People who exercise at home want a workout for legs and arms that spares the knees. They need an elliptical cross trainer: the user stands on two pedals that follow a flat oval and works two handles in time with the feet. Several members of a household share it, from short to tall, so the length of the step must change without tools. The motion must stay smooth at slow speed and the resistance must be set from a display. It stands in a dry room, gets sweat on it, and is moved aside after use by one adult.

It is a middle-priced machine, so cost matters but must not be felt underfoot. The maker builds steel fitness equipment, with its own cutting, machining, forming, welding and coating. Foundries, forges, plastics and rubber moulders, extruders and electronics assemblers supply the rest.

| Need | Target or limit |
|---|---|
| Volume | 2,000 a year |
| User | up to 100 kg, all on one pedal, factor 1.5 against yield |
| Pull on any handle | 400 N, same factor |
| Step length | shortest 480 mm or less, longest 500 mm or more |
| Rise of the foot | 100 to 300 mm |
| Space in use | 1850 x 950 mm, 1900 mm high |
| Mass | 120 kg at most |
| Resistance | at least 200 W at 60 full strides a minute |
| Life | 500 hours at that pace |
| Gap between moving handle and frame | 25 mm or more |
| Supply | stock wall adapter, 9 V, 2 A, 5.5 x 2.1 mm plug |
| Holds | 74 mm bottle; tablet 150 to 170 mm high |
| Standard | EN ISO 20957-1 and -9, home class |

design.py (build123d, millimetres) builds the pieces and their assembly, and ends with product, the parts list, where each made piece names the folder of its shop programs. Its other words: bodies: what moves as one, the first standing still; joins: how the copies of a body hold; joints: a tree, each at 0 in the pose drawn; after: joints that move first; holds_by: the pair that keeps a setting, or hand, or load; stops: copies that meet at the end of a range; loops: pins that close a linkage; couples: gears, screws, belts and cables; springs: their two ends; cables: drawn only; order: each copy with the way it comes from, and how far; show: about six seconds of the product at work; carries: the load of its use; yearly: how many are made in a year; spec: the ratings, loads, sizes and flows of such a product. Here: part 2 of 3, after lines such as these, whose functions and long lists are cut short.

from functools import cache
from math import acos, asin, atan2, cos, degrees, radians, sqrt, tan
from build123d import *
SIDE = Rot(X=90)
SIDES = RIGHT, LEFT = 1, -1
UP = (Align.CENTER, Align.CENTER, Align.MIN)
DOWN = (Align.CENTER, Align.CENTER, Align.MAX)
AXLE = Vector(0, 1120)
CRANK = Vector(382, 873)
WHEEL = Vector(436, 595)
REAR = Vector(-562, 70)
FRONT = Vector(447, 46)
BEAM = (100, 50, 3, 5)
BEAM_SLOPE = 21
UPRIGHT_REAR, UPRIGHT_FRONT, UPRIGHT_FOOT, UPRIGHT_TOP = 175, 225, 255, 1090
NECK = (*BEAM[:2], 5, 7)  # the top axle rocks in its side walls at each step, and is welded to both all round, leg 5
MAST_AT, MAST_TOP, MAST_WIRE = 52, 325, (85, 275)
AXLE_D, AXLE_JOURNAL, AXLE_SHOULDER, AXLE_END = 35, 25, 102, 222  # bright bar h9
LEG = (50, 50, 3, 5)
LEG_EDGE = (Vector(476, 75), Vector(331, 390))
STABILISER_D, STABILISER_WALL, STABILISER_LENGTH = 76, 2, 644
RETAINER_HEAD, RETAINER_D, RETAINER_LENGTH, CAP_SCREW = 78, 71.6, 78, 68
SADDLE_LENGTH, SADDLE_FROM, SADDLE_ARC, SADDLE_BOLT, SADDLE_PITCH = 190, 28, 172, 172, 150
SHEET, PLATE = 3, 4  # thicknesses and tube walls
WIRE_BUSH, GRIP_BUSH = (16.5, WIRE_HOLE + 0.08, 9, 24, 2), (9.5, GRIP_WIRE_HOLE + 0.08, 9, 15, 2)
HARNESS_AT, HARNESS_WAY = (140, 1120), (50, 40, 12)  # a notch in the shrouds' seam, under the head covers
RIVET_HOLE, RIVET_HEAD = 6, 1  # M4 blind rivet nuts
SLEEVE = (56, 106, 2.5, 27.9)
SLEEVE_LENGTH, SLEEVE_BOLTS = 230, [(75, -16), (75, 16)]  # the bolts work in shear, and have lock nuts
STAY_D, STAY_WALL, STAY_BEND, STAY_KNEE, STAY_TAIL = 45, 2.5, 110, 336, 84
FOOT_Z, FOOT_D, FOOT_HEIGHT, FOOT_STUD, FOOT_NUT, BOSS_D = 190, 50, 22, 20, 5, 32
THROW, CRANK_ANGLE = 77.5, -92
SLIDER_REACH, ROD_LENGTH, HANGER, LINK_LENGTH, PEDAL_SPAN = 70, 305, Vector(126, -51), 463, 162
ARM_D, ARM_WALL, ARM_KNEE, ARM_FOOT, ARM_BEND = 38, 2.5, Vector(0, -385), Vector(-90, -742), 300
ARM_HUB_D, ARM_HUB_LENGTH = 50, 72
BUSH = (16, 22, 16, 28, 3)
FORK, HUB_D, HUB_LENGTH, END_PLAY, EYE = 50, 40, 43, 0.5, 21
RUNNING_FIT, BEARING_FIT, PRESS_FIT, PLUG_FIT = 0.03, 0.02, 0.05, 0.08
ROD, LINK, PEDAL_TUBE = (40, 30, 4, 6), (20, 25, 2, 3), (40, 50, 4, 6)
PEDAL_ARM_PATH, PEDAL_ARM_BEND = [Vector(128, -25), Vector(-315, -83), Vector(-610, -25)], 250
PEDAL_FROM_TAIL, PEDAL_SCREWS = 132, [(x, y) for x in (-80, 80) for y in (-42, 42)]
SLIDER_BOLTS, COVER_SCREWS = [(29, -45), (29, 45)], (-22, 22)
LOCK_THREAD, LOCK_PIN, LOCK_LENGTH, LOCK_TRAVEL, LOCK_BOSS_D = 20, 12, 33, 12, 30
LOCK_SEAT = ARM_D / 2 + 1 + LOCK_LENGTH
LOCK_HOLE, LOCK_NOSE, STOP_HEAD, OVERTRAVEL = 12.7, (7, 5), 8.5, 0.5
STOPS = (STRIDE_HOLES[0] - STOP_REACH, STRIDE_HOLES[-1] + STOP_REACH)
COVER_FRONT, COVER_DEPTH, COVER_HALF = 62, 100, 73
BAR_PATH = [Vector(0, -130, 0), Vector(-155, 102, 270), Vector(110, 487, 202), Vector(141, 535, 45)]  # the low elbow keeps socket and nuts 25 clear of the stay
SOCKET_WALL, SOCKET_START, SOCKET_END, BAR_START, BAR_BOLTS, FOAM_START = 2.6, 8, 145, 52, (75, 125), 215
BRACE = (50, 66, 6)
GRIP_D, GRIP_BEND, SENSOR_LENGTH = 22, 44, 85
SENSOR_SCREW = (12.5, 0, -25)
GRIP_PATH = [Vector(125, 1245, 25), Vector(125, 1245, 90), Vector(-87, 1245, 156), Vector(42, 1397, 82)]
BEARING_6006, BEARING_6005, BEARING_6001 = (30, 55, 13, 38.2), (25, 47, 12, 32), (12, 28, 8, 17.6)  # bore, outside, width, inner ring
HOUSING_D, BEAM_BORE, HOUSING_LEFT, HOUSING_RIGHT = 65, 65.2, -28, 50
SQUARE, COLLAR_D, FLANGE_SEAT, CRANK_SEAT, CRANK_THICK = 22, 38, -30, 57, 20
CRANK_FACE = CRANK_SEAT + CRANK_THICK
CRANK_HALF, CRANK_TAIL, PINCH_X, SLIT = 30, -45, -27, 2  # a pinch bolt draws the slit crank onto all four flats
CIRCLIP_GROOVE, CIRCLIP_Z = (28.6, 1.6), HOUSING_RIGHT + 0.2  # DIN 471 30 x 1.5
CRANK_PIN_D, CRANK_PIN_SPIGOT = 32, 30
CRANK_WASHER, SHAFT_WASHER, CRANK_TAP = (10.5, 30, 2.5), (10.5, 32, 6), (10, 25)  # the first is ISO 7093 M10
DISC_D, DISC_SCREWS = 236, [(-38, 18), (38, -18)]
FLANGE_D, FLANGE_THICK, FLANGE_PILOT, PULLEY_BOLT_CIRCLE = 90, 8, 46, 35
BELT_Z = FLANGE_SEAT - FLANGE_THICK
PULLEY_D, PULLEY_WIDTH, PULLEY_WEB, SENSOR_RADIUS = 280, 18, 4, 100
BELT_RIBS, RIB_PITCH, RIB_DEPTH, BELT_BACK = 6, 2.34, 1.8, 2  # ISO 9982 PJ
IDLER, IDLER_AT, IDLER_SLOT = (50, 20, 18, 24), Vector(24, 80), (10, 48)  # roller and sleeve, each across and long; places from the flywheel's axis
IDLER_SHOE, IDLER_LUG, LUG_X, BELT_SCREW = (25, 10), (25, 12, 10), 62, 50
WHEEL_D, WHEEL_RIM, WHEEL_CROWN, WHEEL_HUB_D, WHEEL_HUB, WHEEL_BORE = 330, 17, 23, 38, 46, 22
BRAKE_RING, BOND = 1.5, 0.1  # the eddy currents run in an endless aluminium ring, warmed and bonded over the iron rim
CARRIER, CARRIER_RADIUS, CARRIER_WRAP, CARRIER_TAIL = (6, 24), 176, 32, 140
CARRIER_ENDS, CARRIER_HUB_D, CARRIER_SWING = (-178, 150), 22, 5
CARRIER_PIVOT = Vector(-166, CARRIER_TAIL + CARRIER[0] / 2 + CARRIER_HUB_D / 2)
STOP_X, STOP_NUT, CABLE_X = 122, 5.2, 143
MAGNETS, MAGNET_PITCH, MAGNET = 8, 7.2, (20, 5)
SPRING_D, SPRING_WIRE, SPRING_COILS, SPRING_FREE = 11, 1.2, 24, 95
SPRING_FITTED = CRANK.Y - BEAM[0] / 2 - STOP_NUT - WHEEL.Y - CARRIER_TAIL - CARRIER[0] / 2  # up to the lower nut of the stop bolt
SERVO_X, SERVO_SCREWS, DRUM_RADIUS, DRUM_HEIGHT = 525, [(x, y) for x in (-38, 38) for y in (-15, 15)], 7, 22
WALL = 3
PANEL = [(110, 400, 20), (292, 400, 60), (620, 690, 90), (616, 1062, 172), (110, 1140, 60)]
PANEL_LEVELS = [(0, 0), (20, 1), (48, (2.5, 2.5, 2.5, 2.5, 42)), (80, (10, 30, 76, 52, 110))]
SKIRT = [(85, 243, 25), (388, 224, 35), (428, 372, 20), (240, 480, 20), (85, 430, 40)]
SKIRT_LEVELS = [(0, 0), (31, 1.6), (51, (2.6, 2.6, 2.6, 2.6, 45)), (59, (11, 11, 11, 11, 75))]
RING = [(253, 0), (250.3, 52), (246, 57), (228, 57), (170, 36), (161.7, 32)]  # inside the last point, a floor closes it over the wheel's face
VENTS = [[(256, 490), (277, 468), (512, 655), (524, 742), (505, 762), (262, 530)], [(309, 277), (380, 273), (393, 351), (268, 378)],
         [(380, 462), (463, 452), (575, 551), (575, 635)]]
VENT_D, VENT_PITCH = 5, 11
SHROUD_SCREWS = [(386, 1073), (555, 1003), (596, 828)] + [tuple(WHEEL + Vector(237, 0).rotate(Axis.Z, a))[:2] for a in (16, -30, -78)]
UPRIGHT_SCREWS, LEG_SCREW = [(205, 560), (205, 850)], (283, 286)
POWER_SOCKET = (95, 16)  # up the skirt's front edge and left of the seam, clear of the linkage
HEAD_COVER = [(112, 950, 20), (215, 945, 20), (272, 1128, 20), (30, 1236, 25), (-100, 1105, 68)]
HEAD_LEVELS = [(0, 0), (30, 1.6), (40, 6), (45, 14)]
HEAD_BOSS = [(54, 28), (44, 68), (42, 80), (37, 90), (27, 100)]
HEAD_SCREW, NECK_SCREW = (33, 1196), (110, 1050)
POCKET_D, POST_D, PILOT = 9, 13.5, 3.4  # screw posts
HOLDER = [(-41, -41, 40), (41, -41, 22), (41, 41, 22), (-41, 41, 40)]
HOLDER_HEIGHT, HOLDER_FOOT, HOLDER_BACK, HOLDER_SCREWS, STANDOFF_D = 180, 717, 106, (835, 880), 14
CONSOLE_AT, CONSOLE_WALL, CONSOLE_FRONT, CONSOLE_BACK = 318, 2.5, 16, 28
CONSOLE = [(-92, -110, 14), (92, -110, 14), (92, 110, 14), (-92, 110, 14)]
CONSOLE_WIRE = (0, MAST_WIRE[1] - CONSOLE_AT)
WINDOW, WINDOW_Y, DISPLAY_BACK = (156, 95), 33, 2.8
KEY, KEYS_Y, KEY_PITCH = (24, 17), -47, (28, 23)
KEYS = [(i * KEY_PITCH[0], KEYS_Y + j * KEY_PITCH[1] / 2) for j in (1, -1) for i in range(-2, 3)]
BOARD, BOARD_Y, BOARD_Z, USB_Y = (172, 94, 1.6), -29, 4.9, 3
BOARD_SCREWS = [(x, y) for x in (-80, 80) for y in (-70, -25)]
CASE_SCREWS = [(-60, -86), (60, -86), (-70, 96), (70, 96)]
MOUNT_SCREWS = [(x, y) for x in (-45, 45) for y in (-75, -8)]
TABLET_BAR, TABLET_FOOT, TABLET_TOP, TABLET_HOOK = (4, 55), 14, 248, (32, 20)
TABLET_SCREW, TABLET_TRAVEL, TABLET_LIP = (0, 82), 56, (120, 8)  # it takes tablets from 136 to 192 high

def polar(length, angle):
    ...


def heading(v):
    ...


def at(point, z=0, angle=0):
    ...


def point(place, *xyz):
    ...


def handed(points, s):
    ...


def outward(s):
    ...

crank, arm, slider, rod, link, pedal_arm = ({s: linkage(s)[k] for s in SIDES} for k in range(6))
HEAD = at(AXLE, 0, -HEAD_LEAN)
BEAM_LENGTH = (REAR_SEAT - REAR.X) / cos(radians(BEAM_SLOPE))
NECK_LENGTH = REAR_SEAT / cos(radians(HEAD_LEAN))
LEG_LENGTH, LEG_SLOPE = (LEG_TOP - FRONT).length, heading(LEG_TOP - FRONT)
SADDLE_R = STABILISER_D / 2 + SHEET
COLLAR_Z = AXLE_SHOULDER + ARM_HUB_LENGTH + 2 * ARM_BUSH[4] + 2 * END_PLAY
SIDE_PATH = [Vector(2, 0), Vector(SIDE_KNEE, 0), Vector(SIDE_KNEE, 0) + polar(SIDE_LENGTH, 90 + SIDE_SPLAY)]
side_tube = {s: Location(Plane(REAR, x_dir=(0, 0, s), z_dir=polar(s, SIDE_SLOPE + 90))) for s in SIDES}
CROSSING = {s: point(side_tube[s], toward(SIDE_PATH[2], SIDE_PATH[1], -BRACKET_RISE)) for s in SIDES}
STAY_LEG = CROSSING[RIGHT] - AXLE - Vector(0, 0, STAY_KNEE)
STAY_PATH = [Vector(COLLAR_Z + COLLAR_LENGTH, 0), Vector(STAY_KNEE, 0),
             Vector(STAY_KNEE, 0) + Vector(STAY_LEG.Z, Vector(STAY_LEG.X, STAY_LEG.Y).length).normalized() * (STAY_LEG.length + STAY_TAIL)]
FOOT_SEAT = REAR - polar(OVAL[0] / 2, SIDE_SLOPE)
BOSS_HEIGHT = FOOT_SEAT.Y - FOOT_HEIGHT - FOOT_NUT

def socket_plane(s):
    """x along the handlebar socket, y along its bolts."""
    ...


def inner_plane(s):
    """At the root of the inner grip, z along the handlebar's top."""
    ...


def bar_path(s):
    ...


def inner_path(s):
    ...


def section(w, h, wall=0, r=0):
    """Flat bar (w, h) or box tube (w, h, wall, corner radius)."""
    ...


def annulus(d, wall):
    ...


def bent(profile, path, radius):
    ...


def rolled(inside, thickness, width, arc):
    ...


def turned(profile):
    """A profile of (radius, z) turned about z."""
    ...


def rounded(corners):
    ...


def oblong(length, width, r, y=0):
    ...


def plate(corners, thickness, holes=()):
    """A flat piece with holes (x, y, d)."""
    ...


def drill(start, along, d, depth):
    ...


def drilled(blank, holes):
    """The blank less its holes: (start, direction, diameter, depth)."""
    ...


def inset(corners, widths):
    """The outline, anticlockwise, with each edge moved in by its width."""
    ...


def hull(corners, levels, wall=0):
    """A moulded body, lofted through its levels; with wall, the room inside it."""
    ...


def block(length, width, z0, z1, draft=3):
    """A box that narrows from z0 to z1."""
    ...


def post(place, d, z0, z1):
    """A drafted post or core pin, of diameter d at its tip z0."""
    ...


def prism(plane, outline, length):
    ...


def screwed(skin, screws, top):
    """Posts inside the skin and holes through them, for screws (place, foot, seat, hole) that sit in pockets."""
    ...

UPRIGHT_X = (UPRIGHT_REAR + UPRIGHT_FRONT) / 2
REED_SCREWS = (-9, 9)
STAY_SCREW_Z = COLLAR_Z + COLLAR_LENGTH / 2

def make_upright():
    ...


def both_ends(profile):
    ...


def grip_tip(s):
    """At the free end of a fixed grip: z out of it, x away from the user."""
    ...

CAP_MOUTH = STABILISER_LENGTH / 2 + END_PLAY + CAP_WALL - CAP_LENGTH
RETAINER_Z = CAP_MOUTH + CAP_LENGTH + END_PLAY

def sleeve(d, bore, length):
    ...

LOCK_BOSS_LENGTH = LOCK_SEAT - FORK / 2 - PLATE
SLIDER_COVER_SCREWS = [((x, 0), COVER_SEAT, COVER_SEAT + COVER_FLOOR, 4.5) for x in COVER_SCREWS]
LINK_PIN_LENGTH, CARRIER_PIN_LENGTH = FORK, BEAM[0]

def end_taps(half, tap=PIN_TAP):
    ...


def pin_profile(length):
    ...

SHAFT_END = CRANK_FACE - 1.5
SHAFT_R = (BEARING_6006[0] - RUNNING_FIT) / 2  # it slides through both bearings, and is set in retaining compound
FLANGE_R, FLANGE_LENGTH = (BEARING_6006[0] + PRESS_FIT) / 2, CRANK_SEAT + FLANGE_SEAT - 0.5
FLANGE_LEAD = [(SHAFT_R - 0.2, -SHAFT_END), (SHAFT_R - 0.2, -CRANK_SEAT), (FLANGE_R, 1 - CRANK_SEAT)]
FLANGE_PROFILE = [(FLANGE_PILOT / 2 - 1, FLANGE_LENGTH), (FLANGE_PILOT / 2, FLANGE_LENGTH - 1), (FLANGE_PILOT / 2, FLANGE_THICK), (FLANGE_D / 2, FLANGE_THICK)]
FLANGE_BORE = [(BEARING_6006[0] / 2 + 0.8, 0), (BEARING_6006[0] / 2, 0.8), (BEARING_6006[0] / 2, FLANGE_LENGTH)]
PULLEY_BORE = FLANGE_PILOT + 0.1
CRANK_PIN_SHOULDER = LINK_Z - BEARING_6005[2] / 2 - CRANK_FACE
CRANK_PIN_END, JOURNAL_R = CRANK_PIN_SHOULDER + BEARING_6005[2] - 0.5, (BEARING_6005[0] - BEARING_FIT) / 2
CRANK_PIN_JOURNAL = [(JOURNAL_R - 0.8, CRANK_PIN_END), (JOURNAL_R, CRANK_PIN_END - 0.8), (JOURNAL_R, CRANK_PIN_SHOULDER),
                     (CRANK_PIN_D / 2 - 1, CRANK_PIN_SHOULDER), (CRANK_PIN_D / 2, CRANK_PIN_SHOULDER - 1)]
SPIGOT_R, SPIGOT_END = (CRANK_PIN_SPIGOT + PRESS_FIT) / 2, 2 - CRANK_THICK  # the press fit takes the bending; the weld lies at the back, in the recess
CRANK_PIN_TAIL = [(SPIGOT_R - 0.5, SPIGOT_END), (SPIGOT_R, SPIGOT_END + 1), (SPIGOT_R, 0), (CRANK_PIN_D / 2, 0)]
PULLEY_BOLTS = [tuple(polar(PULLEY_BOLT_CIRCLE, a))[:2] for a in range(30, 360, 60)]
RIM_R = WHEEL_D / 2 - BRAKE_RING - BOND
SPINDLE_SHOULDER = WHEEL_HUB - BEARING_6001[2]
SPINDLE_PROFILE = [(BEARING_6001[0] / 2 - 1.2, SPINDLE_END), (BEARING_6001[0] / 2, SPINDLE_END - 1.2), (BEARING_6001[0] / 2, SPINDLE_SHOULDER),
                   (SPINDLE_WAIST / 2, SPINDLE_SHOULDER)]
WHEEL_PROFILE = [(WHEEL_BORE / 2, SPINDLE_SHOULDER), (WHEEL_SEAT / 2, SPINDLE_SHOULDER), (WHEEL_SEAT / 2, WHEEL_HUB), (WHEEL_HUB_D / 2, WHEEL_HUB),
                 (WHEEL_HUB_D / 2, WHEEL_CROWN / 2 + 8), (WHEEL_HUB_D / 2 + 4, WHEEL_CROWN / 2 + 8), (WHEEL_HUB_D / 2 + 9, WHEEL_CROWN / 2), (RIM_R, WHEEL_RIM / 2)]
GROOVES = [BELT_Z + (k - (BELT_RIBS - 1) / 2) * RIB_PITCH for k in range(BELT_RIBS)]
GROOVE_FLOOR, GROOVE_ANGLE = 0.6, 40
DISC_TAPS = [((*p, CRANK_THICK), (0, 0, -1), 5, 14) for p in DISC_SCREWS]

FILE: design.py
PINCH_HOLE, PINCH_TAP = (((PINCH_X, s * CRANK_HALF, CRANK_THICK / 2), (0, -s, 0), d, CRANK_HALF) for s, d in ((1, 11), (-1, 10)))
SPINDLE_SPACER = (17, BEARING_6001[0] + 0.2, BEAM[0] / 2 - WHEEL_HUB)
CARRIER_HUB = (CARRIER_HUB_D, BUSH[0] + 0.1, BEAM[0] - 1)

def make_crankshaft():
    groove, wide = CIRCLIP_GROOVE
    with BuildPart() as shaft:
        add(turned([(0, SHAFT_END), (SHAFT_R - 1, SHAFT_END), (SHAFT_R, SHAFT_END - 1), (SHAFT_R, CIRCLIP_Z + wide), (groove / 2, CIRCLIP_Z + wide),
                    (groove / 2, CIRCLIP_Z), (SHAFT_R, CIRCLIP_Z), (SHAFT_R, HOUSING_LEFT), (COLLAR_D / 2 - 0.5, HOUSING_LEFT),
                    (COLLAR_D / 2 - 0.5, FLANGE_SEAT), (FLANGE_R, FLANGE_SEAT), *FLANGE_LEAD[::-1], (0, -SHAFT_END)]))
        for s in SIDES:
            with BuildSketch(Plane.XY.offset(s * CRANK_SEAT)):
                Circle(COLLAR_D)
                Rectangle(SQUARE - 0.04, SQUARE - 0.04, rotation=45, mode=Mode.SUBTRACT)
            extrude(amount=s * CRANK_THICK, mode=Mode.SUBTRACT)
    return drilled(shaft.part, end_taps(SHAFT_END, CRANK_TAP))


def make_crank_blank():
    nose = THROW + CRANK_HALF
    return plate([(CRANK_TAIL, -CRANK_HALF, 5), (nose, -CRANK_HALF, CRANK_HALF - 2), (nose, CRANK_HALF, CRANK_HALF - 2), (CRANK_TAIL, CRANK_HALF, 5)], CRANK_THICK)


def make_crank():
    with BuildPart() as lever:
        add(make_crank_blank())
        with BuildSketch():
            Rectangle(SQUARE, SQUARE, rotation=45)
            Rectangle(-CRANK_TAIL, SLIT, align=(Align.MAX, Align.CENTER))
            with Locations((THROW, 0)):
                Circle(CRANK_PIN_SPIGOT / 2)
        extrude(amount=CRANK_THICK, mode=Mode.SUBTRACT)
    return drilled(lever.part, [*DISC_TAPS, PINCH_HOLE, PINCH_TAP])


def make_shaft_washer():
    return make_ring(*SHAFT_WASHER)


def make_crank_pin():
    return drilled(turned([(0, CRANK_PIN_END), *CRANK_PIN_JOURNAL, *CRANK_PIN_TAIL[::-1], (0, SPIGOT_END)]), end_taps(CRANK_PIN_END, CRANK_TAP)[:1])


DISC_RIM = 7


def disc_body(wall=0):
    r = DISC_D / 2 - wall
    return turned([(0, -DISC_RIM - wall), (r, -DISC_RIM - wall), (r - 0.4, WALL - wall), (0, WALL - wall)])


def make_crank_disc():
    with BuildPart() as disc:
        add(disc_body())
        add(disc_body(WALL), mode=Mode.SUBTRACT)
        with BuildSketch(Plane.XY.offset(WALL)):
            with PolarLocations(90, 8, start_angle=54, angular_range=288):
                SlotOverall(28, 4)
        extrude(amount=1)
        Hole(SHAFT_WASHER[1] / 2 + 1)
        with Locations((THROW, 0)):
            Hole(CRANK_PIN_D / 2 + 5)
        with Locations(*DISC_SCREWS):
            Hole(2.75)
    return disc.part


def make_pulley_flange():
    with BuildPart() as flange:
        add(turned([*FLANGE_PROFILE, (FLANGE_D / 2, 0), *FLANGE_BORE]))
        with Locations(*PULLEY_BOLTS):
            Hole(3)
    return flange.part


def make_pulley_blank():
    """As moulded: the web is closed, and is gated in its middle."""
    r, half, well = PULLEY_D / 2, PULLEY_WIDTH / 2, FLANGE_D / 2 + 1
    with BuildPart() as pulley:
        add(turned([(0, 0), (r - 3.6, 0), (r - 3.4, -half), (r - 0.15, -half), (r, 0), (r - 0.15, half), (r - 3.4, half), (r - 3.6, PULLEY_WEB),
                    (well + 2.6, PULLEY_WEB), (well + 2.5, half), (well + 0.1, half), (well, PULLEY_WEB), (0, PULLEY_WEB)]))
        with PolarLocations((r + well) / 2, 16):
            add(block(r - well - 2, 2.4, 1, half, 1))
        with Locations(*PULLEY_BOLTS):
            Hole(3.3)
    return pulley.part


def make_pulley():
    return drilled(make_pulley_blank(), [((0, 0, 0), (0, 0, 1), PULLEY_BORE, PULLEY_WIDTH)])


def make_pulley_washer():
    with BuildPart() as washer:
        add(make_ring(FLANGE_PILOT + 1, FLANGE_D, PLATE))
        with Locations(*PULLEY_BOLTS):
            Hole(3.3)
    return washer.part


def make_flywheel():
    hub, flank = WHEEL_HUB_D / 2, RIB_DEPTH * tan(radians(GROOVE_ANGLE / 2))
    with BuildPart() as wheel:
        add(turned(WHEEL_PROFILE + [(r, -z) for r, z in WHEEL_PROFILE[::-1]]))
        for z in GROOVES:
            add(turned([(hub - RIB_DEPTH, z - GROOVE_FLOOR / 2), (hub, z - GROOVE_FLOOR / 2 - flank), (hub, z + GROOVE_FLOOR / 2 + flank),
                        (hub - RIB_DEPTH, z + GROOVE_FLOOR / 2)]), mode=Mode.SUBTRACT)
    return wheel.part


def make_brake_ring():
    return rolled(RIM_R + BOND, BRAKE_RING, WHEEL_RIM, 360)


def make_flywheel_axle():
    return turned(both_ends(SPINDLE_PROFILE))


def make_axle_spacer():
    return sleeve(*SPINDLE_SPACER)


# Brake

CARRIER_APEX = CARRIER_RADIUS / cos(radians(CARRIER_WRAP))
CARRIER_KNEE = (CARRIER_APEX - CARRIER_TAIL) / tan(radians(CARRIER_WRAP))
CARRIER_PATH = [Vector(CARRIER_ENDS[0], CARRIER_TAIL), Vector(-CARRIER_KNEE, CARRIER_TAIL), Vector(0, CARRIER_APEX),
                Vector(CARRIER_KNEE, CARRIER_TAIL), Vector(CARRIER_ENDS[1], CARRIER_TAIL)]
CARRIER_BENDS = [15, CARRIER_RADIUS, 15]
CARRIER_HOLES = [((x, CARRIER_TAIL + CARRIER[0] / 2, 0), (0, -1, 0), d, 11) for x, d in ((STOP_X, 8), (CABLE_X, 3))]


def make_magnet_carrier():
    return drilled(bent(section(*CARRIER), CARRIER_PATH, CARRIER_BENDS), CARRIER_HOLES)


def make_carrier_hub():
    return sleeve(*CARRIER_HUB)


def make_carrier_pin():
    return drilled(turned(both_ends(pin_profile(CARRIER_PIN_LENGTH))), end_taps(CARRIER_PIN_LENGTH / 2))


def make_brake_spring():
    with BuildPart() as spring:
        with BuildSketch():
            add(annulus(SPRING_D, SPRING_WIRE))
        extrude(amount=SPRING_FITTED)
    return spring.part


# Covers

@cache
def shroud_body(wall=0):
    rim, edge, top, crease, dish, throat = RING
    drum = [(0, -wall / 2), (rim[0] - wall, -wall / 2), (edge[0] - wall, edge[1] - wall / 2), (top[0] - wall / 2, top[1] - wall), (0, top[1] - wall)]
    bowl = [(0, throat[1] - wall), (throat[0] + 0.2 * wall, throat[1] - wall), (dish[0] + 0.4 * wall, dish[1] - wall),
            (crease[0] + 0.2 * wall, crease[1] - wall), (crease[0] + 4, 70), (0, 70)]
    with BuildPart() as body:
        add(at(WHEEL) * turned(drum))
        add(hull(SKIRT, SKIRT_LEVELS, wall))
        add(at(WHEEL) * turned(bowl), mode=Mode.SUBTRACT)
        add(hull(PANEL, PANEL_LEVELS, wall))
    return body.part


def shroud_openings():
    """Ways for centre beam, leg, neck, harness and bottle holder."""
    return [at(REAR, 0, BEAM_SLOPE) * Pos(BEAM_LENGTH - 80, 0) * block(90, BEAM[0] + 5, -1, BEAM[1] / 2 + 1),
            Pos(324, 238) * block(196, 70, -1, LEG[1] / 2 + SHEET + 1),
            HEAD * Pos(135, 0) * block(150, BEAM[0] + 30, -1, BEAM[1] / 2 + 1),
            at(HARNESS_AT) * block(*HARNESS_WAY[:2], -1, HARNESS_WAY[2]),
            *(Pos(PANEL[0][0], y) * block(20, STANDOFF_D + 3, -1, STANDOFF_D / 2 + 1) for y in HOLDER_SCREWS)]

def joint_screws(places, s):
    """The right half takes the heads, the left half the threads."""
    return [(p, 0, WALL, 4.5) if s == RIGHT else (p, 0, 14, PILOT) for p in places]

def shroud_screws(s):
    frame = [(p, BEAM[0] / 2) for p in UPRIGHT_SCREWS] + [(LEG_SCREW, LEG[1] / 2 + SHEET)]
    return joint_screws(SHROUD_SCREWS, s) + [(p, z + RIVET_HEAD, z + RIVET_HEAD + WALL, 4.5) for p, z in frame]


def vent(outline, face):
    """A sunk field of holes."""
    corners = [(x, y, 9) for x, y in outline]
    field = rounded(inset(corners, [VENT_D] * len(corners))).face()
    grid = [((i + j % 2 / 2) * VENT_PITCH, j * VENT_PITCH * 0.87) for i in range(20, 54) for j in range(28, 82)]
    return [Pos(Z=face - 0.8) * plate(corners, 2)] + [drill((*p, face), (0, 0, -1), VENT_D, WALL + 0.5) for p in grid if field.is_inside(p)]


def make_shroud_shell(s):
    face = PANEL_LEVELS[-1][0]
    posts, holes = screwed(shroud_body(WALL / 2), shroud_screws(s), face + 1)
    tick = prism(Plane.XZ.offset(-1.2), [(r, z + h) for (r, z), h in (((186, 41.8), -1), ((216, 52.7), -1), ((216, 52.7), 1), ((186, 41.8), 1))], 2.4)
    with BuildPart() as shroud:
        add(shroud_body())
        add([shroud_body(WALL), *shroud_openings()], mode=Mode.SUBTRACT)
        add(posts + [at(WHEEL, 0, angle) * tick for angle in range(-105, 20, 24)])
        add(holes + [post(CRANK, DISC_D + 6, face - 5, face + 1)], mode=Mode.SUBTRACT)
        add(vent(VENTS[0], face) + vent(VENTS[1], SKIRT_LEVELS[-1][0]) + vent(VENTS[2], RING[-1][1]), mode=Mode.SUBTRACT)
    return shroud.part if s == RIGHT else shroud.part.mirror(Plane.XY)


SKIRT_FRONT, SKIRT_DRAFT = (Vector(SKIRT[2][:2]) - Vector(SKIRT[1][:2])), SKIRT_LEVELS[1][1] / SKIRT_LEVELS[1][0]
power = (at(SKIRT[1], 0, heading(SKIRT_FRONT))
         * Location(Plane((POWER_SOCKET[0], POWER_SOCKET[1] * SKIRT_DRAFT, -POWER_SOCKET[1]), x_dir=(1, 0, 0), z_dir=(0, -1, -SKIRT_DRAFT))))
POWER_HOLES = [(power.position, point(power, 0, 0, -1) - power.position, 8.2, 8)]


def make_shroud(s):
    return make_shroud_shell(s) if s == RIGHT else drilled(make_shroud_shell(s), POWER_HOLES)


@cache
def head_cover_body(wall=0):
    boss = [(r - wall, z - wall * (k == len(HEAD_BOSS) - 1)) for k, (r, z) in enumerate(HEAD_BOSS)]
    with BuildPart() as body:
        add(hull(HEAD_COVER, HEAD_LEVELS, wall))
        add(at(AXLE) * turned([(0, boss[0][1]), *boss, (0, boss[-1][1])]))
    return body.part


def head_cover_openings():
    return [hull(PANEL, PANEL_LEVELS, -0.6), HEAD * Pos(MAST_AT, 125) * block(BEAM[0] + 4, 70, -1, BEAM[1] / 2 + 0.5)]


def head_cover_screws(s):
    return joint_screws([HEAD_SCREW], s) + [(NECK_SCREW, NECK[1] / 2, NECK[1] / 2 + WALL, 4.5)]


def make_head_cover(s):
    top = HEAD_BOSS[-1][1]
    posts, holes = screwed(hull(HEAD_COVER, HEAD_LEVELS, WALL / 2), head_cover_screws(s), HEAD_LEVELS[-1][0] + 1)
    with BuildPart() as cover:
        add(head_cover_body())
        add([head_cover_body(WALL), *head_cover_openings()], mode=Mode.SUBTRACT)
        add(posts)
        add(holes + [post(AXLE, AXLE_D + 1, top - 5, top + 1)], mode=Mode.SUBTRACT)
    return cover.part if s == RIGHT else cover.part.mirror(Plane.XY)


def holder_body(wall=0):
    """Mouth down; the back stands upright when the cup leans by its draft."""
    lean = (HOLDER_HEIGHT - 4) * tan(radians(1))
    return hull(HOLDER, [(0, -lean), (HOLDER_HEIGHT - 4, 0), (HOLDER_HEIGHT, 4)], wall)


def holder_openings():
    return [prism(Plane.XZ.offset(-60), [(-60, -1), (34, -1), (28, 76), (6, 99), (-60, 99)], 120),
            prism(Plane.YZ.offset(-60), [(-25, -1), (25, -1), (21, 130), (8, 155), (-8, 155), (-21, 130)], 50)]


holder = Pos(HOLDER_BACK, HOLDER_FOOT + HOLDER_HEIGHT) * Rot(X=90) * Rot(Y=1) * Pos(-HOLDER[1][0] - (HOLDER_HEIGHT - 4) * tan(radians(1)), 0)
HOLDER_HOLES = [(point(holder.inverse(), HOLDER_BACK, y), Vector(-1, 0).rotate(Axis.Y, -1), 4.5, 7) for y in HOLDER_SCREWS]


def make_holder_cup():
    with BuildPart() as cup:
        add(holder_body())
        add([holder_body(WALL), *holder_openings()], mode=Mode.SUBTRACT)
    return cup.part


def make_bottle_holder():
    return drilled(make_holder_cup(), HOLDER_HOLES)


# Console

def console_front_body(wall=0):
    return hull(CONSOLE, [(0, 0), (CONSOLE_FRONT - 4, (21, 0.6, 0.6, 0.6)), (CONSOLE_FRONT, (28, 4, 4, 4))], wall)


def console_back_body(wall=0):
    return hull(CONSOLE, [(0, 0), (CONSOLE_BACK - 12, 1), (CONSOLE_BACK, 12)], wall)


def usb_opening(s):
    """Half of the opening for a USB type A socket: front shell s = 1, back shell s = -1."""
    return Pos(s * CONSOLE[1][0], USB_Y) * block(16, 15.6, -1, BOARD_Z + 0.3 if s > 0 else 2.6)


CONSOLE_SCREWS = [(p, 0, WALL, 3.2) for p in CASE_SCREWS]
CONSOLE_PILOTS = [post(p, PILOT, CONSOLE_BACK - 14.1, CONSOLE_BACK + 1) for p in MOUNT_SCREWS] + [drill((*TABLET_SCREW, CONSOLE_BACK - 10), (0, 0, 1), 6, 11)]


def make_console_front():
    inside, board_top = CONSOLE_FRONT - CONSOLE_WALL, BOARD_Z + BOARD[2]
    posts = [(p, 0, inside if p[1] > 0 else 9.5) for p in CASE_SCREWS] + [(p, board_top, inside) for p in BOARD_SCREWS]
    with BuildPart() as shell:
        add(console_front_body())
        add([console_front_body(CONSOLE_WALL), usb_opening(1)], mode=Mode.SUBTRACT)
        add([post(p, 6.2, foot, CONSOLE_FRONT) & console_front_body(CONSOLE_WALL / 2) for p, foot, floor in posts])
        add([post(p, 2.3, floor, foot - 1) for p, foot, floor in posts], mode=Mode.SUBTRACT)
        with BuildSketch(Plane.XY.offset(CONSOLE_FRONT)):
            with Locations((0, KEYS_Y)):
                add(section(156, 54, 3, 6))
        extrude(amount=0.8)
        with BuildSketch(Plane.XY.offset(inside)):
            with Locations((0, WINDOW_Y)):
                RectangleRounded(*WINDOW, 2)
            with Locations(*KEYS):
                RectangleRounded(KEY[0] + 0.6, KEY[1] + 0.6, 3.3)
        extrude(amount=CONSOLE_WALL, mode=Mode.SUBTRACT)
    return shell.part


def make_console_back():
    posts, holes = screwed(console_back_body(CONSOLE_WALL / 2), CONSOLE_SCREWS, CONSOLE_BACK + 1)
    with BuildPart() as shell:
        add(console_back_body())
        add([console_back_body(CONSOLE_WALL), usb_opening(-1)], mode=Mode.SUBTRACT)
        add(posts + [post(p, 8.5, CONSOLE_BACK - 14, CONSOLE_BACK - 1) for p in MOUNT_SCREWS] + [post(TABLET_SCREW, 11, CONSOLE_BACK - 12, CONSOLE_BACK - 1)])
        with Locations(*[(s * (TABLET_BAR[1] / 2 + 1.2), 65) for s in SIDES]):
            add(block(1.8, 60, CONSOLE_BACK - 1, CONSOLE_BACK + 3, 1))  # guides for the tablet holder
        with Locations((0, CONSOLE[2][1] + TABLET_LIP[1] / 2 - 1)):
            add(block(TABLET_LIP[0], TABLET_LIP[1] + 2, 0, CONSOLE_WALL))  # the tablet stands behind this lip
        add([post((s * KEY_PITCH[0] / 2 * 3, KEYS_Y), 3.5, -BOARD_Z, CONSOLE_BACK - 1) for s in SIDES])  # these back the board under the keys
        add(holes + CONSOLE_PILOTS, mode=Mode.SUBTRACT)
        add(post(CONSOLE_WIRE, WIRE_BUSH[3] + 1, CONSOLE_BACK - 4, CONSOLE_BACK + 1), mode=Mode.SUBTRACT)
    return shell.part


KEYPAD = (146, 50, CONSOLE_FRONT - CONSOLE_WALL - BOARD_Z - BOARD[2])


def make_keypad():
    with BuildPart() as pad:
        with Locations((0, KEYS_Y)):
            add(block(*KEYPAD[:2], 0, KEYPAD[2], 1))
            add(block(KEYPAD[0] - 4, KEYPAD[1] - 4, 0, KEYPAD[2] - 1.75, 1), mode=Mode.SUBTRACT)  # room for switches 5 high
        with BuildSketch(Plane.XY.offset(KEYPAD[2])):
            with Locations(*KEYS):
                RectangleRounded(*KEY, 3)
        extrude(amount=CONSOLE_WALL + 1, taper=2)
    return pad.part


def make_board():
    return plate(oblong(*BOARD[:2], 2, BOARD_Y), BOARD[2], [(*p, 3.2) for p in BOARD_SCREWS])


TABLET_PATH = [Vector(TABLET_FOOT, 0, TABLET_BAR[0] / 2), Vector(TABLET_TOP, 0, TABLET_BAR[0] / 2), Vector(TABLET_TOP, 0, TABLET_HOOK[0]),
               Vector(TABLET_TOP - TABLET_HOOK[1], 0, TABLET_HOOK[0])]
TABLET_BEND = 12


def tablet_slot():
    with BuildSketch() as slot:
        with Locations((TABLET_SCREW[1] - TABLET_TRAVEL / 2, 0)):
            SlotOverall(TABLET_TRAVEL + 5.2, 5.5)
    return slot.sketch


def make_tablet_holder():
    with BuildPart() as holder:
        add(bent(section(*TABLET_BAR), TABLET_PATH, TABLET_BEND))
        extrude(tablet_slot(), TABLET_BAR[0], mode=Mode.SUBTRACT)
    return holder.part


# Bought parts

def make_screw(d, length, head, height, key=0):
    """A button or pan head screw; with key, it has a hexagon socket."""
    with BuildPart() as screw:
        Cylinder(head / 2, height, align=UP)
        fillet(screw.edges().sort_by(Axis.Z)[-1], height * (0.75 if head > 1.7 * d else 0.1))
        Cylinder(d / 2, length, align=DOWN)
        with BuildSketch(Plane.XY.offset(height)):
            if key:
                RegularPolygon(key / 2, 6, major_radius=False)
            else:
                Rectangle(d, d / 5)
                Rectangle(d / 5, d)
        extrude(amount=-height / 2, mode=Mode.SUBTRACT)
    return screw.part


def make_nut(d, flats, height):
    with BuildPart() as nut:
        with BuildSketch():
            RegularPolygon(flats / 2, 6, major_radius=False)
        extrude(amount=height)
        Hole(d / 2)
    return nut.part


def make_rivet_nut():
    # The collar that it folds behind the wall is left out
    return turned([(2.35, RIVET_HEAD), (4.5, RIVET_HEAD), (4.5, 0), (RIVET_HOLE / 2, 0), (RIVET_HOLE / 2, -10), (2, -10), (2, -5.5), (2.35, -5.5)])


def make_hex_bolt(length):
    with BuildPart() as bolt:
        add(make_nut(6, 10, 4))
        with Locations((0, 0, 4)):
            Cylinder(3, length + 4, align=DOWN)
    return bolt.part


def make_ring(bore, d, height):
    return turned([(bore / 2, 0), (d / 2, 0), (d / 2, height), (bore / 2, height)])


def make_bush(bore, d, length, flange, thick):
    return turned([(bore / 2, thick - length), (d / 2, thick - length), (d / 2, 0), (flange / 2, 0), (flange / 2, thick), (bore / 2, thick)])


def make_circlip(bore, d, thickness):
    with BuildPart() as clip:
        add(make_ring(bore, d, thickness))
        Box(d / 8, d, 2 * thickness, align=(Align.CENTER, Align.MAX, Align.CENTER), mode=Mode.SUBTRACT)
    return clip.part


def make_insert():
    return turned([(2.5, 0), (3, 0), (3, -8), (2.5, -8)])


def make_thumb_screw():
    with BuildPart() as screw:
        add(turned([(0, -12), (2.5, -12), (2.5, 0), (5, 0), (5, 7.5), (10, 7.5), (10, 11.5), (0, 11.5)]))
        with PolarLocations(10.4, 24):
            Cylinder(0.8, 12, align=UP, mode=Mode.SUBTRACT)
    return screw.part


def belt_line(back):
    """Anticlockwise round the pulley and the flywheel's hub, and the other way round the idler."""
    wheels = [(Vector(), PULLEY_D / 2 + back), (WHEEL - CRANK, WHEEL_HUB_D / 2 + back), (WHEEL - CRANK + IDLER_AT, back - BELT_BACK - IDLER[0] / 2)]
    spans = []
    for (a, ra), (b, rb) in zip(wheels, wheels[1:] + wheels[:1]):
        across = heading(b - a) - degrees(asin((rb - ra) / (b - a).length)) - 90
        spans.append((a + polar(ra, across), b + polar(rb, across)))
    with BuildLine() as line:
        for (start, end), (onward, _) in zip(spans, spans[1:] + spans[:1]):
            Line(start, end)
            TangentArc(end, onward, tangent=end - start)
    return line.wire()


def make_belt():
    with BuildPart() as belt:
        with BuildSketch():
            add(Face(belt_line(BELT_BACK), [belt_line(0)]))  # its ribs are left out
        extrude(amount=BELT_RIBS * RIB_PITCH / 2, both=True)
    return belt.part


def make_lock_body():
    with BuildPart() as body:
        add(make_nut(LOCK_PIN + 0.06, 22, 10))
        add(Pos(Z=-LOCK_LENGTH) * make_ring(LOCK_PIN + 0.06, LOCK_THREAD, LOCK_LENGTH))
    return body.part


def make_lock_pin():
    tip = -LOCK_LENGTH - LOCK_TRAVEL
    with BuildPart() as pin:
        add(turned([(0, tip), (LOCK_NOSE[0] / 2, tip), (LOCK_PIN / 2, tip + LOCK_NOSE[1]), (LOCK_PIN / 2, 10.3), (10.5, 10.3), (10.5, 21), (16.5, 29),
                    (16.5, 36), (11, 42), (0, 42)]))
    return pin.part


def make_foot():
    with BuildPart() as foot:
        Cone(FOOT_D / 2, FOOT_D / 2 - 3, FOOT_HEIGHT, align=UP)
        fillet(foot.edges().sort_by(Axis.Z)[-1], 10)
        Cylinder(5, FOOT_HEIGHT + FOOT_STUD, align=UP)
    return foot.part


def make_round_plug(d, wall):
    with BuildPart() as plug:
        Cylinder(d / 2 + 1, 4, align=UP)
        fillet(plug.edges().sort_by(Axis.Z)[-1], 2.5)
        add(Pos(Z=-13) * make_ring(d - 2 * wall - 4, d - 2 * wall + PLUG_FIT, 13))
    return plug.part


def make_round_cap(d):
    with BuildPart() as cap:
        with Locations((0, 0, 2)):
            Cylinder(d / 2 + 1.2, 12, align=DOWN)
        fillet(cap.edges().sort_by(Axis.Z)[-1], 2)
        Cylinder((d - PLUG_FIT) / 2, 10, align=DOWN, mode=Mode.SUBTRACT)
    return cap.part


def make_box_plug(w, h, wall, r):
    with BuildPart() as plug:
        with BuildSketch():
            RectangleRounded(w, h, r)
        extrude(amount=3)
        with BuildSketch():
            add(section(w - 2 * wall + PLUG_FIT, h - 2 * wall + PLUG_FIT, 1.6, r - wall))
        extrude(amount=-13)
    return plug.part


def make_pulse_grip():
    bore, mouth = GRIP_D / 2 + 0.15, WALL - SENSOR_LENGTH
    shell = turned([(0, WALL), (13, WALL), (15, 1), (15, -48), (14, -48), (14, mouth), (bore, mouth), (bore, 0), (0, 0)])
    return drilled(shell, [(SENSOR_SCREW, (1, 0, 0), 6, 4), (SENSOR_SCREW, (-1, 0, 0), 3.2, 4)])


def make_servo():
    with BuildPart() as servo:
        add(plate(oblong(90, 44, 3), 3, [(x, y, 4.5) for x, y in SERVO_SCREWS]))
        Box(62, 44, 42, align=UP)
        add(drill((31, DRUM_RADIUS, DRUM_HEIGHT), (1, 0, 0), 6, 29))
    return servo.part


def make_servo_drum():
    return turned([(3.05, -5), (10, -5), (10, -3), (DRUM_RADIUS, -3), (DRUM_RADIUS, 3), (10, 3), (10, 5), (3.05, 5)])


def make_reed_switch():
    with BuildPart() as reed:
        add(plate([(-14, -15, 1), (6, -15, 1), (6, 15, 1), (-14, 15, 1)], 3, [(0, y, 4.5) for y in REED_SCREWS]))
        with Locations((-10, 0)):
            Box(7, 28, 6, align=UP)
    return reed.part


def make_display():
    with BuildPart() as display:
        Box(WINDOW[0] + 8, WINDOW[1] + 8, DISPLAY_BACK, align=DOWN)
        with BuildSketch():
            RectangleRounded(WINDOW[0] - 0.6, WINDOW[1] - 0.6, 2)
        extrude(amount=2)
    return display.part


def make_bottle():
    return turned([(0, 0), (32, 0), (36, 4), (36, 98), (32, 108), (36, 118), (36, 132), (27, 147), (28, 148), (28, 164), (9, 167), (8, 180), (0, 180)])


def make_power_socket():
    return turned([(0, -13), (3.25, -13), (3.25, -8), (4, -8), (4, 0), (5, 0), (5, 2), (2.9, 2), (2.9, -7), (1, -7), (1, 1), (0, 1)])


# Where each copy stands. In a pair, the right copy has the odd number and the left the even one

def both(*places):
    return [place(s) for place in places for s in SIDES]


def facing(origin, way):
    return Location(Plane(Vector(origin), z_dir=way))


def pairs(places, half):
    """At each place, one copy facing right and one facing left."""
    return [lambda s, place=place, end=end: place(s) * outward(end) * Pos(Z=half) for place in places for end in SIDES]


def plates(place, gap, thickness):
    return [lambda s: place(s) * Pos(Z=gap / 2), lambda s: place(s) * Pos(Z=-gap / 2 - thickness)]


def socket(s):
    return arm[s] * Location(socket_plane(s))


def brace(s):
    elbow = handed(BAR_PATH, s)[1]
    out = Vector(elbow.X, 0, elbow.Z)
    return arm[s] * Location(Plane(BAR_PATH[0], x_dir=out, z_dir=out.cross(Vector(0, 1)))) * Pos(Z=-BRACE[2] / 2)


def tip(place, path):
    return place * facing(path[-1], path[-1] - path[-2])


def stay(s):
    return Location(Plane(AXLE, x_dir=(0, 0, s), z_dir=Vector(0, 0, s).cross(STAY_LEG)))


def stay_bracket(s):
    end, down = point(side_tube[s], SIDE_PATH[2]), handed([STAY_LEG], s)[0]
    along = (CROSSING[s] - end).normalized()
    return Location(Plane(end, x_dir=down - along * down.dot(along), z_dir=along))


def stabiliser_end(s):
    return at(FRONT, 0, SADDLE_BOLT - 180) * outward(s) * Pos(Z=RETAINER_Z)


def big_end(s):
    return rod[s] * Pos(ROD_LENGTH, 0) * outward(s)


def doubler(x, y, way):
    return Location(Plane((x, y, 0), x_dir=(0, 1, 0), z_dir=(way, 0, 0)))


def foot(s):
    return facing((FOOT_SEAT.X, 0, s * FOOT_Z), (0, 1, 0))


def pedal(s):
    knee_, tail = PEDAL_ARM_PATH[1:]
    return pedal_arm[s] * at(tail, 0, heading(knee_ - tail)) * Pos(PEDAL_FROM_TAIL, PEDAL_TUBE[0] / 2 + SHEET) * Rot(X=-90)


def slider_cover(s):
    return slider[s] * Location(Plane((COVER_FRONT, 0, 0), x_dir=(0, s, 0), z_dir=(-1, 0, 0)))


def crank_face(s):
    return crank[s] * outward(s) * Pos(Z=CRANK_FACE)


def arm_hub(s):
    return at(AXLE, s * (AXLE_SHOULDER + COLLAR_Z) / 2)


def shell_screw(place, z, s):
    return at(place) * outward(s) * Pos(Z=z + WALL)

PIVOTS = [lambda s: arm[s] * Pos(ARM_FOOT), lambda s: rod[s], lambda s: link[s], lambda s: link[s] * Pos(LINK_LENGTH, 0)]
wheel, saddle = at(WHEEL), at(FRONT, 0, SADDLE_BOLT)

carrier_pivot = wheel * Pos(CARRIER_PIVOT)
mast = HEAD * at((MAST_AT, 0), 0, 90)
console = HEAD * Location(Plane((MAST_AT - BEAM[0] / 2 - SHEET - CONSOLE_BACK, CONSOLE_AT, 0), x_dir=(0, 0, 1), z_dir=(-1, 0, 0)))
console_back = console * Rot(Y=180)
pulley = crank[RIGHT] * Pos(Z=BELT_Z) * outward(LEFT)
servo = Pos(SERVO_X, CRANK.Y + BEAM[0] / 2 + RIVET_HEAD) * Rot(X=-90)
drum = servo * Pos(WHEEL.X + CABLE_X - SERVO_X, DRUM_RADIUS, DRUM_HEIGHT) * Rot(Y=90)
reed = at(CRANK, -BEAM[1] / 2 - RIVET_HEAD) * Pos(SENSOR_RADIUS + 10, 0) * outward(LEFT)
stop = wheel * facing((STOP_X, CARRIER_TAIL, 0), (0, 1, 0))
idler = wheel * at(IDLER_AT, -BEAM[0] / 2 - PLATE) * outward(LEFT)
thumb_screw = console_back * at(TABLET_SCREW, CONSOLE_BACK + TABLET_BAR[0])
MAGNET_SEAT = sqrt((CARRIER_RADIUS - CARRIER[0] / 2) ** 2 - (MAGNET[0] / 2) ** 2)
ONE = [Location()]

PLACES = {
    "Upright": [at((UPRIGHT_X, 0), 0, 90)],
    "Doubler": [doubler(UPRIGHT_REAR, (REAR + polar(BEAM_LENGTH, BEAM_SLOPE)).Y, -1), doubler(UPRIGHT_REAR, point(HEAD, NECK_LENGTH, 0).Y, -1),
                doubler(UPRIGHT_FRONT, CRANK.Y, 1)],
    "Centre beam": [at(REAR, 0, BEAM_SLOPE)],
    "Rear sleeve": [side_tube[RIGHT]],
    "Neck": [HEAD],
    "Top axle": [at(AXLE)],
    "Mast": [mast],
    "Mast plug": [mast * Pos(MAST_TOP, 0) * Location(Plane.YZ)],
    "Cable bush": [mast * facing((MAST_WIRE[0], -BEAM[0] / 2), (0, -1, 0)), console * at(CONSOLE_WIRE, -CONSOLE_BACK)],
    "Grip bush": both(lambda s: at(GRIP_PATH[0], s * (BEAM[1] / 2 - BEAM[2])) * outward(-s)),
    "Console plate": [console * Pos(Z=-CONSOLE_BACK - SHEET)],
    "Crank beam": [at(CRANK)],
    "Crank housing": [at(CRANK)],
    "Flywheel plate": both(lambda s: wheel * Pos(Z=s * (BEAM[0] + PLATE) / 2 - PLATE / 2)),
    "Leg tube": [at(FRONT, 0, LEG_SLOPE)],
    "Leg plate": both(lambda s: Pos(Z=s * (LEG[1] + SHEET) / 2 - SHEET / 2)),
    "Leg strip": [at(LEG_EDGE[0], 0, heading(LEG_EDGE[1] - LEG_EDGE[0])) * Pos(0, SHEET / 2)],
    "Saddle": [at(FRONT, 0, SADDLE_FROM)],
    "Standoff": [facing((HOLDER_BACK, y), (-1, 0, 0)) for y in HOLDER_SCREWS],
    "Fixed grip right": ONE, "Fixed grip left": ONE, "Grip foam right": ONE, "Grip foam left": ONE,
    "Pulse grip": both(grip_tip),
    "Pulse screw": both(lambda s: grip_tip(s) * facing(SENSOR_SCREW, (1, 0, 0))),
    "Pulse contact": both(*(lambda s, z=z: grip_tip(s) * Pos(Z=z) for z in (-58, -78))),
    "Stabiliser": [saddle * Location(Plane((0, 0, 0), x_dir=(0, 0, 1), z_dir=(0, 1, 0)))],
    "Crush tube": both(lambda s: saddle * Pos(-STABILISER_D / 2, 0, s * SADDLE_PITCH / 2)),
    "Stabiliser cap": both(lambda s: at(FRONT) * outward(s) * Pos(Z=CAP_MOUTH)),
    "Cap retainer": both(stabiliser_end),
    "Cap screw": both(lambda s: stabiliser_end(s) * facing((STABILISER_D / 2, 0, -CAP_SCREW), (1, 0, 0))),
    "Stabiliser bolt": both(lambda s: saddle * facing((SADDLE_R, 0, s * SADDLE_PITCH / 2), (1, 0, 0))),
    "Side tube": both(lambda s: side_tube[s]),
    "Stay": both(stay),
    "Stay cap": both(lambda s: tip(stay(s), STAY_PATH)),
    "Stay bracket": both(stay_bracket),
    "Stay collar": both(lambda s: at(AXLE, s * COLLAR_Z) * outward(s)),
    "Stay screw, thread lock": both(lambda s: at(AXLE, s * STAY_SCREW_Z) * facing((STAY_D / 2, 0), (1, 0, 0))),
    "Sleeve bolt": both(*(lambda s, x=x, z=z: side_tube[s] * facing((x, -SLEEVE[0] / 2, z), (0, -1, 0)) for x, z in SLEEVE_BOLTS)),
    "Foot boss": both(lambda s: at(FOOT_SEAT, s * FOOT_Z, 90) * Pos(-BOSS_HEIGHT, 0)),
    "Levelling foot": both(foot),
    "Foot nut": both(lambda s: foot(s) * Pos(Z=FOOT_HEIGHT)),
    "Swing arm": both(lambda s: arm[s]),
    "Arm hub": both(arm_hub),
    "Arm bush": both(*pairs([arm_hub], ARM_HUB_LENGTH / 2)),
    "Socket": both(socket),
    "Brace": both(brace),
    "Slider stop": both(*(lambda s, y=y: arm[s] * Pos(0, -y) * outward(s) * Pos(Z=ARM_D / 2) for y in STOPS)),
    "Handlebar right": [arm[RIGHT]], "Handlebar left": [arm[LEFT]], "Bar foam right": [arm[RIGHT]], "Bar foam left": [arm[LEFT]],
    **{f"Inner {piece} {name}": [arm[s] * Location(inner_plane(s))] for piece in ("grip", "foam") for s, name in zip(SIDES, ("right", "left"))},
    "Bar plug": both(lambda s: tip(arm[s], bar_path(s))),
    "Inner plug": both(lambda s: tip(arm[s] * Location(inner_plane(s)), inner_path(s))),
    "Handlebar bolt": both(*(lambda s, x=x: socket(s) * facing((x, -s * ARM_D / 2), (0, -s, 0)) for x in BAR_BOLTS)),
    "Slider plate": both(*plates(lambda s: slider[s], FORK, PLATE)),
    "Slider back": both(lambda s: slider[s] * Pos(-FORK / 2, 0) * Rot(Y=-90)),
    "Lock boss": both(lambda s: slider[s] * outward(s) * Pos(Z=LOCK_SEAT - LOCK_BOSS_LENGTH / 2)),
    "Lock body": both(lambda s: slider[s] * outward(s) * Pos(Z=LOCK_SEAT)),
    "Liner": both(*pairs([lambda s: slider[s]], 0)),
    "Liner spacer": both(*(lambda s, p=p: slider[s] * at(p) * outward(s) for p in SLIDER_BOLTS)),
    "Liner bolt": both(*(lambda s, p=p: slider[s] * at(p) * outward(s) * Pos(Z=FORK / 2 + PLATE) for p in SLIDER_BOLTS)),
    "Slider cover": both(slider_cover),
    "Rod": both(lambda s: rod[s]),
    "Big end": both(big_end),
    "Big end circlip": both(*pairs([big_end], BEARING_6005[2] / 2)),
    "Big end bearing outer": both(lambda s: big_end(s) * Pos(Z=-BEARING_6005[2] / 2)),
    "Crank cap": both(lambda s: big_end(s) * Pos(Z=HUB_LENGTH / 2)),
    "Hanger plate": both(*plates(lambda s: rod[s] * Pos(HANGER), FORK, PLATE)),
    "Hanger bridge": both(lambda s: rod[s] * Pos(HANGER.X, ROD[0] / 2) * Rot(X=-90)),
    "Front link": both(lambda s: link[s]),
    "Pedal arm": both(lambda s: pedal_arm[s]),
    "Cheek": both(*plates(lambda s: pedal_arm[s], FORK, PLATE)),
    "Pedal plate": both(lambda s: pedal(s) * Pos(Z=-SHEET)),
    "Pedal": both(pedal),
    "Pedal screw": both(*(lambda s, p=p: pedal(s) * at(p, -SHEET) * outward(LEFT) for p in PEDAL_SCREWS)),
    "Pivot hub": both(*PIVOTS),
    "Pivot bush": both(*pairs(PIVOTS, HUB_LENGTH / 2)),
    "Link pin": both(*PIVOTS),
    "Pin washer": both(*pairs(PIVOTS, LINK_PIN_LENGTH / 2 + PLATE), lambda s: carrier_pivot * outward(s) * Pos(Z=CARRIER_PIN_LENGTH / 2 + PLATE)),
    "Crankshaft": [crank[RIGHT]],
    "Crank bearing outer": [at(CRANK, HOUSING_RIGHT - BEARING_6006[2]), at(CRANK, HOUSING_LEFT + BEARING_6006[2]) * outward(LEFT)],
    "Circlip": [crank[RIGHT] * Pos(Z=CIRCLIP_Z + 0.05)],
    "Pulley flange": [pulley * Pos(Z=-FLANGE_THICK)],
    "Pulley": [pulley],
    "Pulley washer": [pulley * Pos(Z=PULLEY_WEB)],
    "Pulley screw, thread lock": [pulley * at(p, PULLEY_WEB + PLATE) for p in PULLEY_BOLTS],
    "Sensor magnet": [pulley * Pos(SENSOR_RADIUS, 0) * outward(LEFT)],
    "Crank": both(lambda s: crank_face(s) * Pos(Z=-CRANK_THICK)),
    "Pinch bolt": both(lambda s: crank_face(s) * facing((PINCH_X, CRANK_HALF, -CRANK_THICK / 2), (0, 1, 0))),
    "Crank pin": both(lambda s: crank_face(s) * Pos(THROW, 0)),
    "Crank disc": both(crank_face),
    "Disc screw, nylon patch": both(*(lambda s, p=p: crank_face(s) * at(p, WALL) for p in DISC_SCREWS)),
    "Shaft washer": both(crank_face),
    "Crank washer": both(lambda s: crank_face(s) * Pos(THROW, 0, CRANK_PIN_SHOULDER + BEARING_6005[2])),
    "Belt": [at(CRANK, BELT_Z)],
    "Idler outer": [wheel * at(IDLER_AT, BELT_Z - IDLER[1] / 2)],
    "Idler inner": [wheel * at(IDLER_AT, BELT_Z - IDLER[3] / 2)],
    "Idler shoe": [idler * Rot(Y=-90)],
    "Idler bolt": [idler * Pos(Z=IDLER_SHOE[1])],
    "Idler nut": [idler * Pos(Z=-PLATE - IDLER[3]) * outward(LEFT)],
    "Idler lug": [idler * Pos(LUG_X - IDLER_AT.X, 0, IDLER_LUG[1] / 2)],
    "Belt screw, nylon patch": [idler * facing((IDLER_SHOE[0] / 2 + BELT_SCREW, 0, IDLER_LUG[1] / 2), (1, 0, 0))],
    "Flywheel": [wheel],
    "Brake ring": [wheel],
    "Flywheel axle": [wheel],
    "Flywheel bearing outer": both(lambda s: wheel * outward(s) * Pos(Z=SPINDLE_SHOULDER)),
    "Axle spacer": both(lambda s: wheel * outward(s) * Pos(Z=WHEEL_HUB + SPINDLE_SPACER[2] / 2)),
    "Axle washer": both(lambda s: wheel * outward(s) * Pos(Z=BEAM[0] / 2 + PLATE)),
    "Axle nut": both(lambda s: wheel * outward(s) * Pos(Z=BEAM[0] / 2 + PLATE + 2.5)),
    "Magnet carrier": [wheel],
    "Carrier hub": [carrier_pivot],
    "Carrier pin": [carrier_pivot],
    "Brake magnet": [wheel * Rot(Z=(k - (MAGNETS - 1) / 2) * MAGNET_PITCH) * facing((0, MAGNET_SEAT), (0, -1, 0)) for k in range(MAGNETS)],
    "Brake spring": [stop * Pos(Z=CARRIER[0] / 2)],
    "Stop bolt": [stop * Pos(Z=-CARRIER[0] / 2) * outward(LEFT)],
    "Stop nut": [stop * Pos(Z=CARRIER[0] / 2 + SPRING_FITTED + z) for z in (0, STOP_NUT + BEAM[2])],
    "Servo": [servo],
    "Servo drum": [drum],
    "Reed switch": [reed],
    "Unit screw": [servo * at(p, 3) for p in SERVO_SCREWS] + [reed * Pos(0, y, 3) for y in REED_SCREWS],
    "Shroud right": ONE, "Shroud left": ONE, "Head cover right": ONE, "Head cover left": ONE,
    "Cover screw": both(*(lambda s, p=p, z=z: shell_screw(p, z, s) for p, z, _, _ in shroud_screws(RIGHT)[-3:] + head_cover_screws(RIGHT)[-1:])),
    "Slider screw": both(*(lambda s, p=p, z=z: slider_cover(s) * at(p, z) for p, _, z, _ in SLIDER_COVER_SCREWS)),
    "Shroud screw": [shell_screw(p, 0, RIGHT) for p in SHROUD_SCREWS + [HEAD_SCREW]],
    "Power socket": [power],
    "Socket nut": [power * Pos(Z=-WALL - 0.1) * outward(LEFT)],
    "Bottle holder": [holder],
    "Holder screw": [facing((HOLDER_BACK - WALL, y), (-1, 0, 0)) for y in HOLDER_SCREWS],
    "Bottle": [holder * Pos(Z=HOLDER_HEIGHT - WALL) * outward(LEFT)],
    "Console front": [console],
    "Console back": [console_back],
    "Display": [console * Pos(0, WINDOW_Y, CONSOLE_FRONT - CONSOLE_WALL)],
    "Keypad": [console * Pos(Z=BOARD_Z + BOARD[2])],
    "Board": [console * Pos(Z=BOARD_Z)],
    "Board screw": [console * at(p, BOARD_Z) * outward(LEFT) for p in BOARD_SCREWS],
    "Case screw": [console_back * at(p, WALL) for p in CASE_SCREWS],
    "Console screw": [console_back * at(p, CONSOLE_BACK + SHEET) for p in MOUNT_SCREWS],
    "Thumb screw": [thumb_screw],
    "Tablet insert": [console_back * at(TABLET_SCREW, CONSOLE_BACK)],
    "Tablet holder": [console * at((0, 0), -CONSOLE_BACK - TABLET_BAR[0], 90)],
}
PLACES |= {
    "Lock pin": PLACES["Lock body"],
    "Rivet nut": [p * Pos(Z=-WALL - RIVET_HEAD) for p in PLACES["Cover screw"][:-2] + PLACES["Unit screw"]],
    "Crank bearing inner": PLACES["Crank bearing outer"],
    "Housing circlip": [p * outward(LEFT) for p in PLACES["Crank bearing outer"]],
    "Big end bearing inner": PLACES["Big end bearing outer"],
    "Flywheel bearing inner": PLACES["Flywheel bearing outer"],
    "Pin screw, thread lock": [p * Pos(Z=2) for p in PLACES["Pin washer"]],
    "Crank screw, thread lock": [p * Pos(Z=size[2]) for name, size in (("Shaft washer", SHAFT_WASHER), ("Crank washer", CRANK_WASHER)) for p in PLACES[name]],
    **{nut: [p * Pos(Z=-grip) * outward(LEFT) for p in PLACES[bolt]] for nut, bolt, grip in (
        ("Stabiliser nut", "Stabiliser bolt", STABILISER_D + SHEET), ("Sleeve nut", "Sleeve bolt", SLEEVE[0]),
        ("Handlebar nut", "Handlebar bolt", ARM_D), ("Liner nut", "Liner bolt", FORK + 2 * PLATE), ("Slider stop nut", "Slider stop", ARM_D))},
}


def placed(name, piece):
    return [SIDE * place * piece for place in PLACES[name]]


if __name__ == "__main__":
    assembly = Compound(children=[
        *placed("Upright", make_upright()),  # Upright
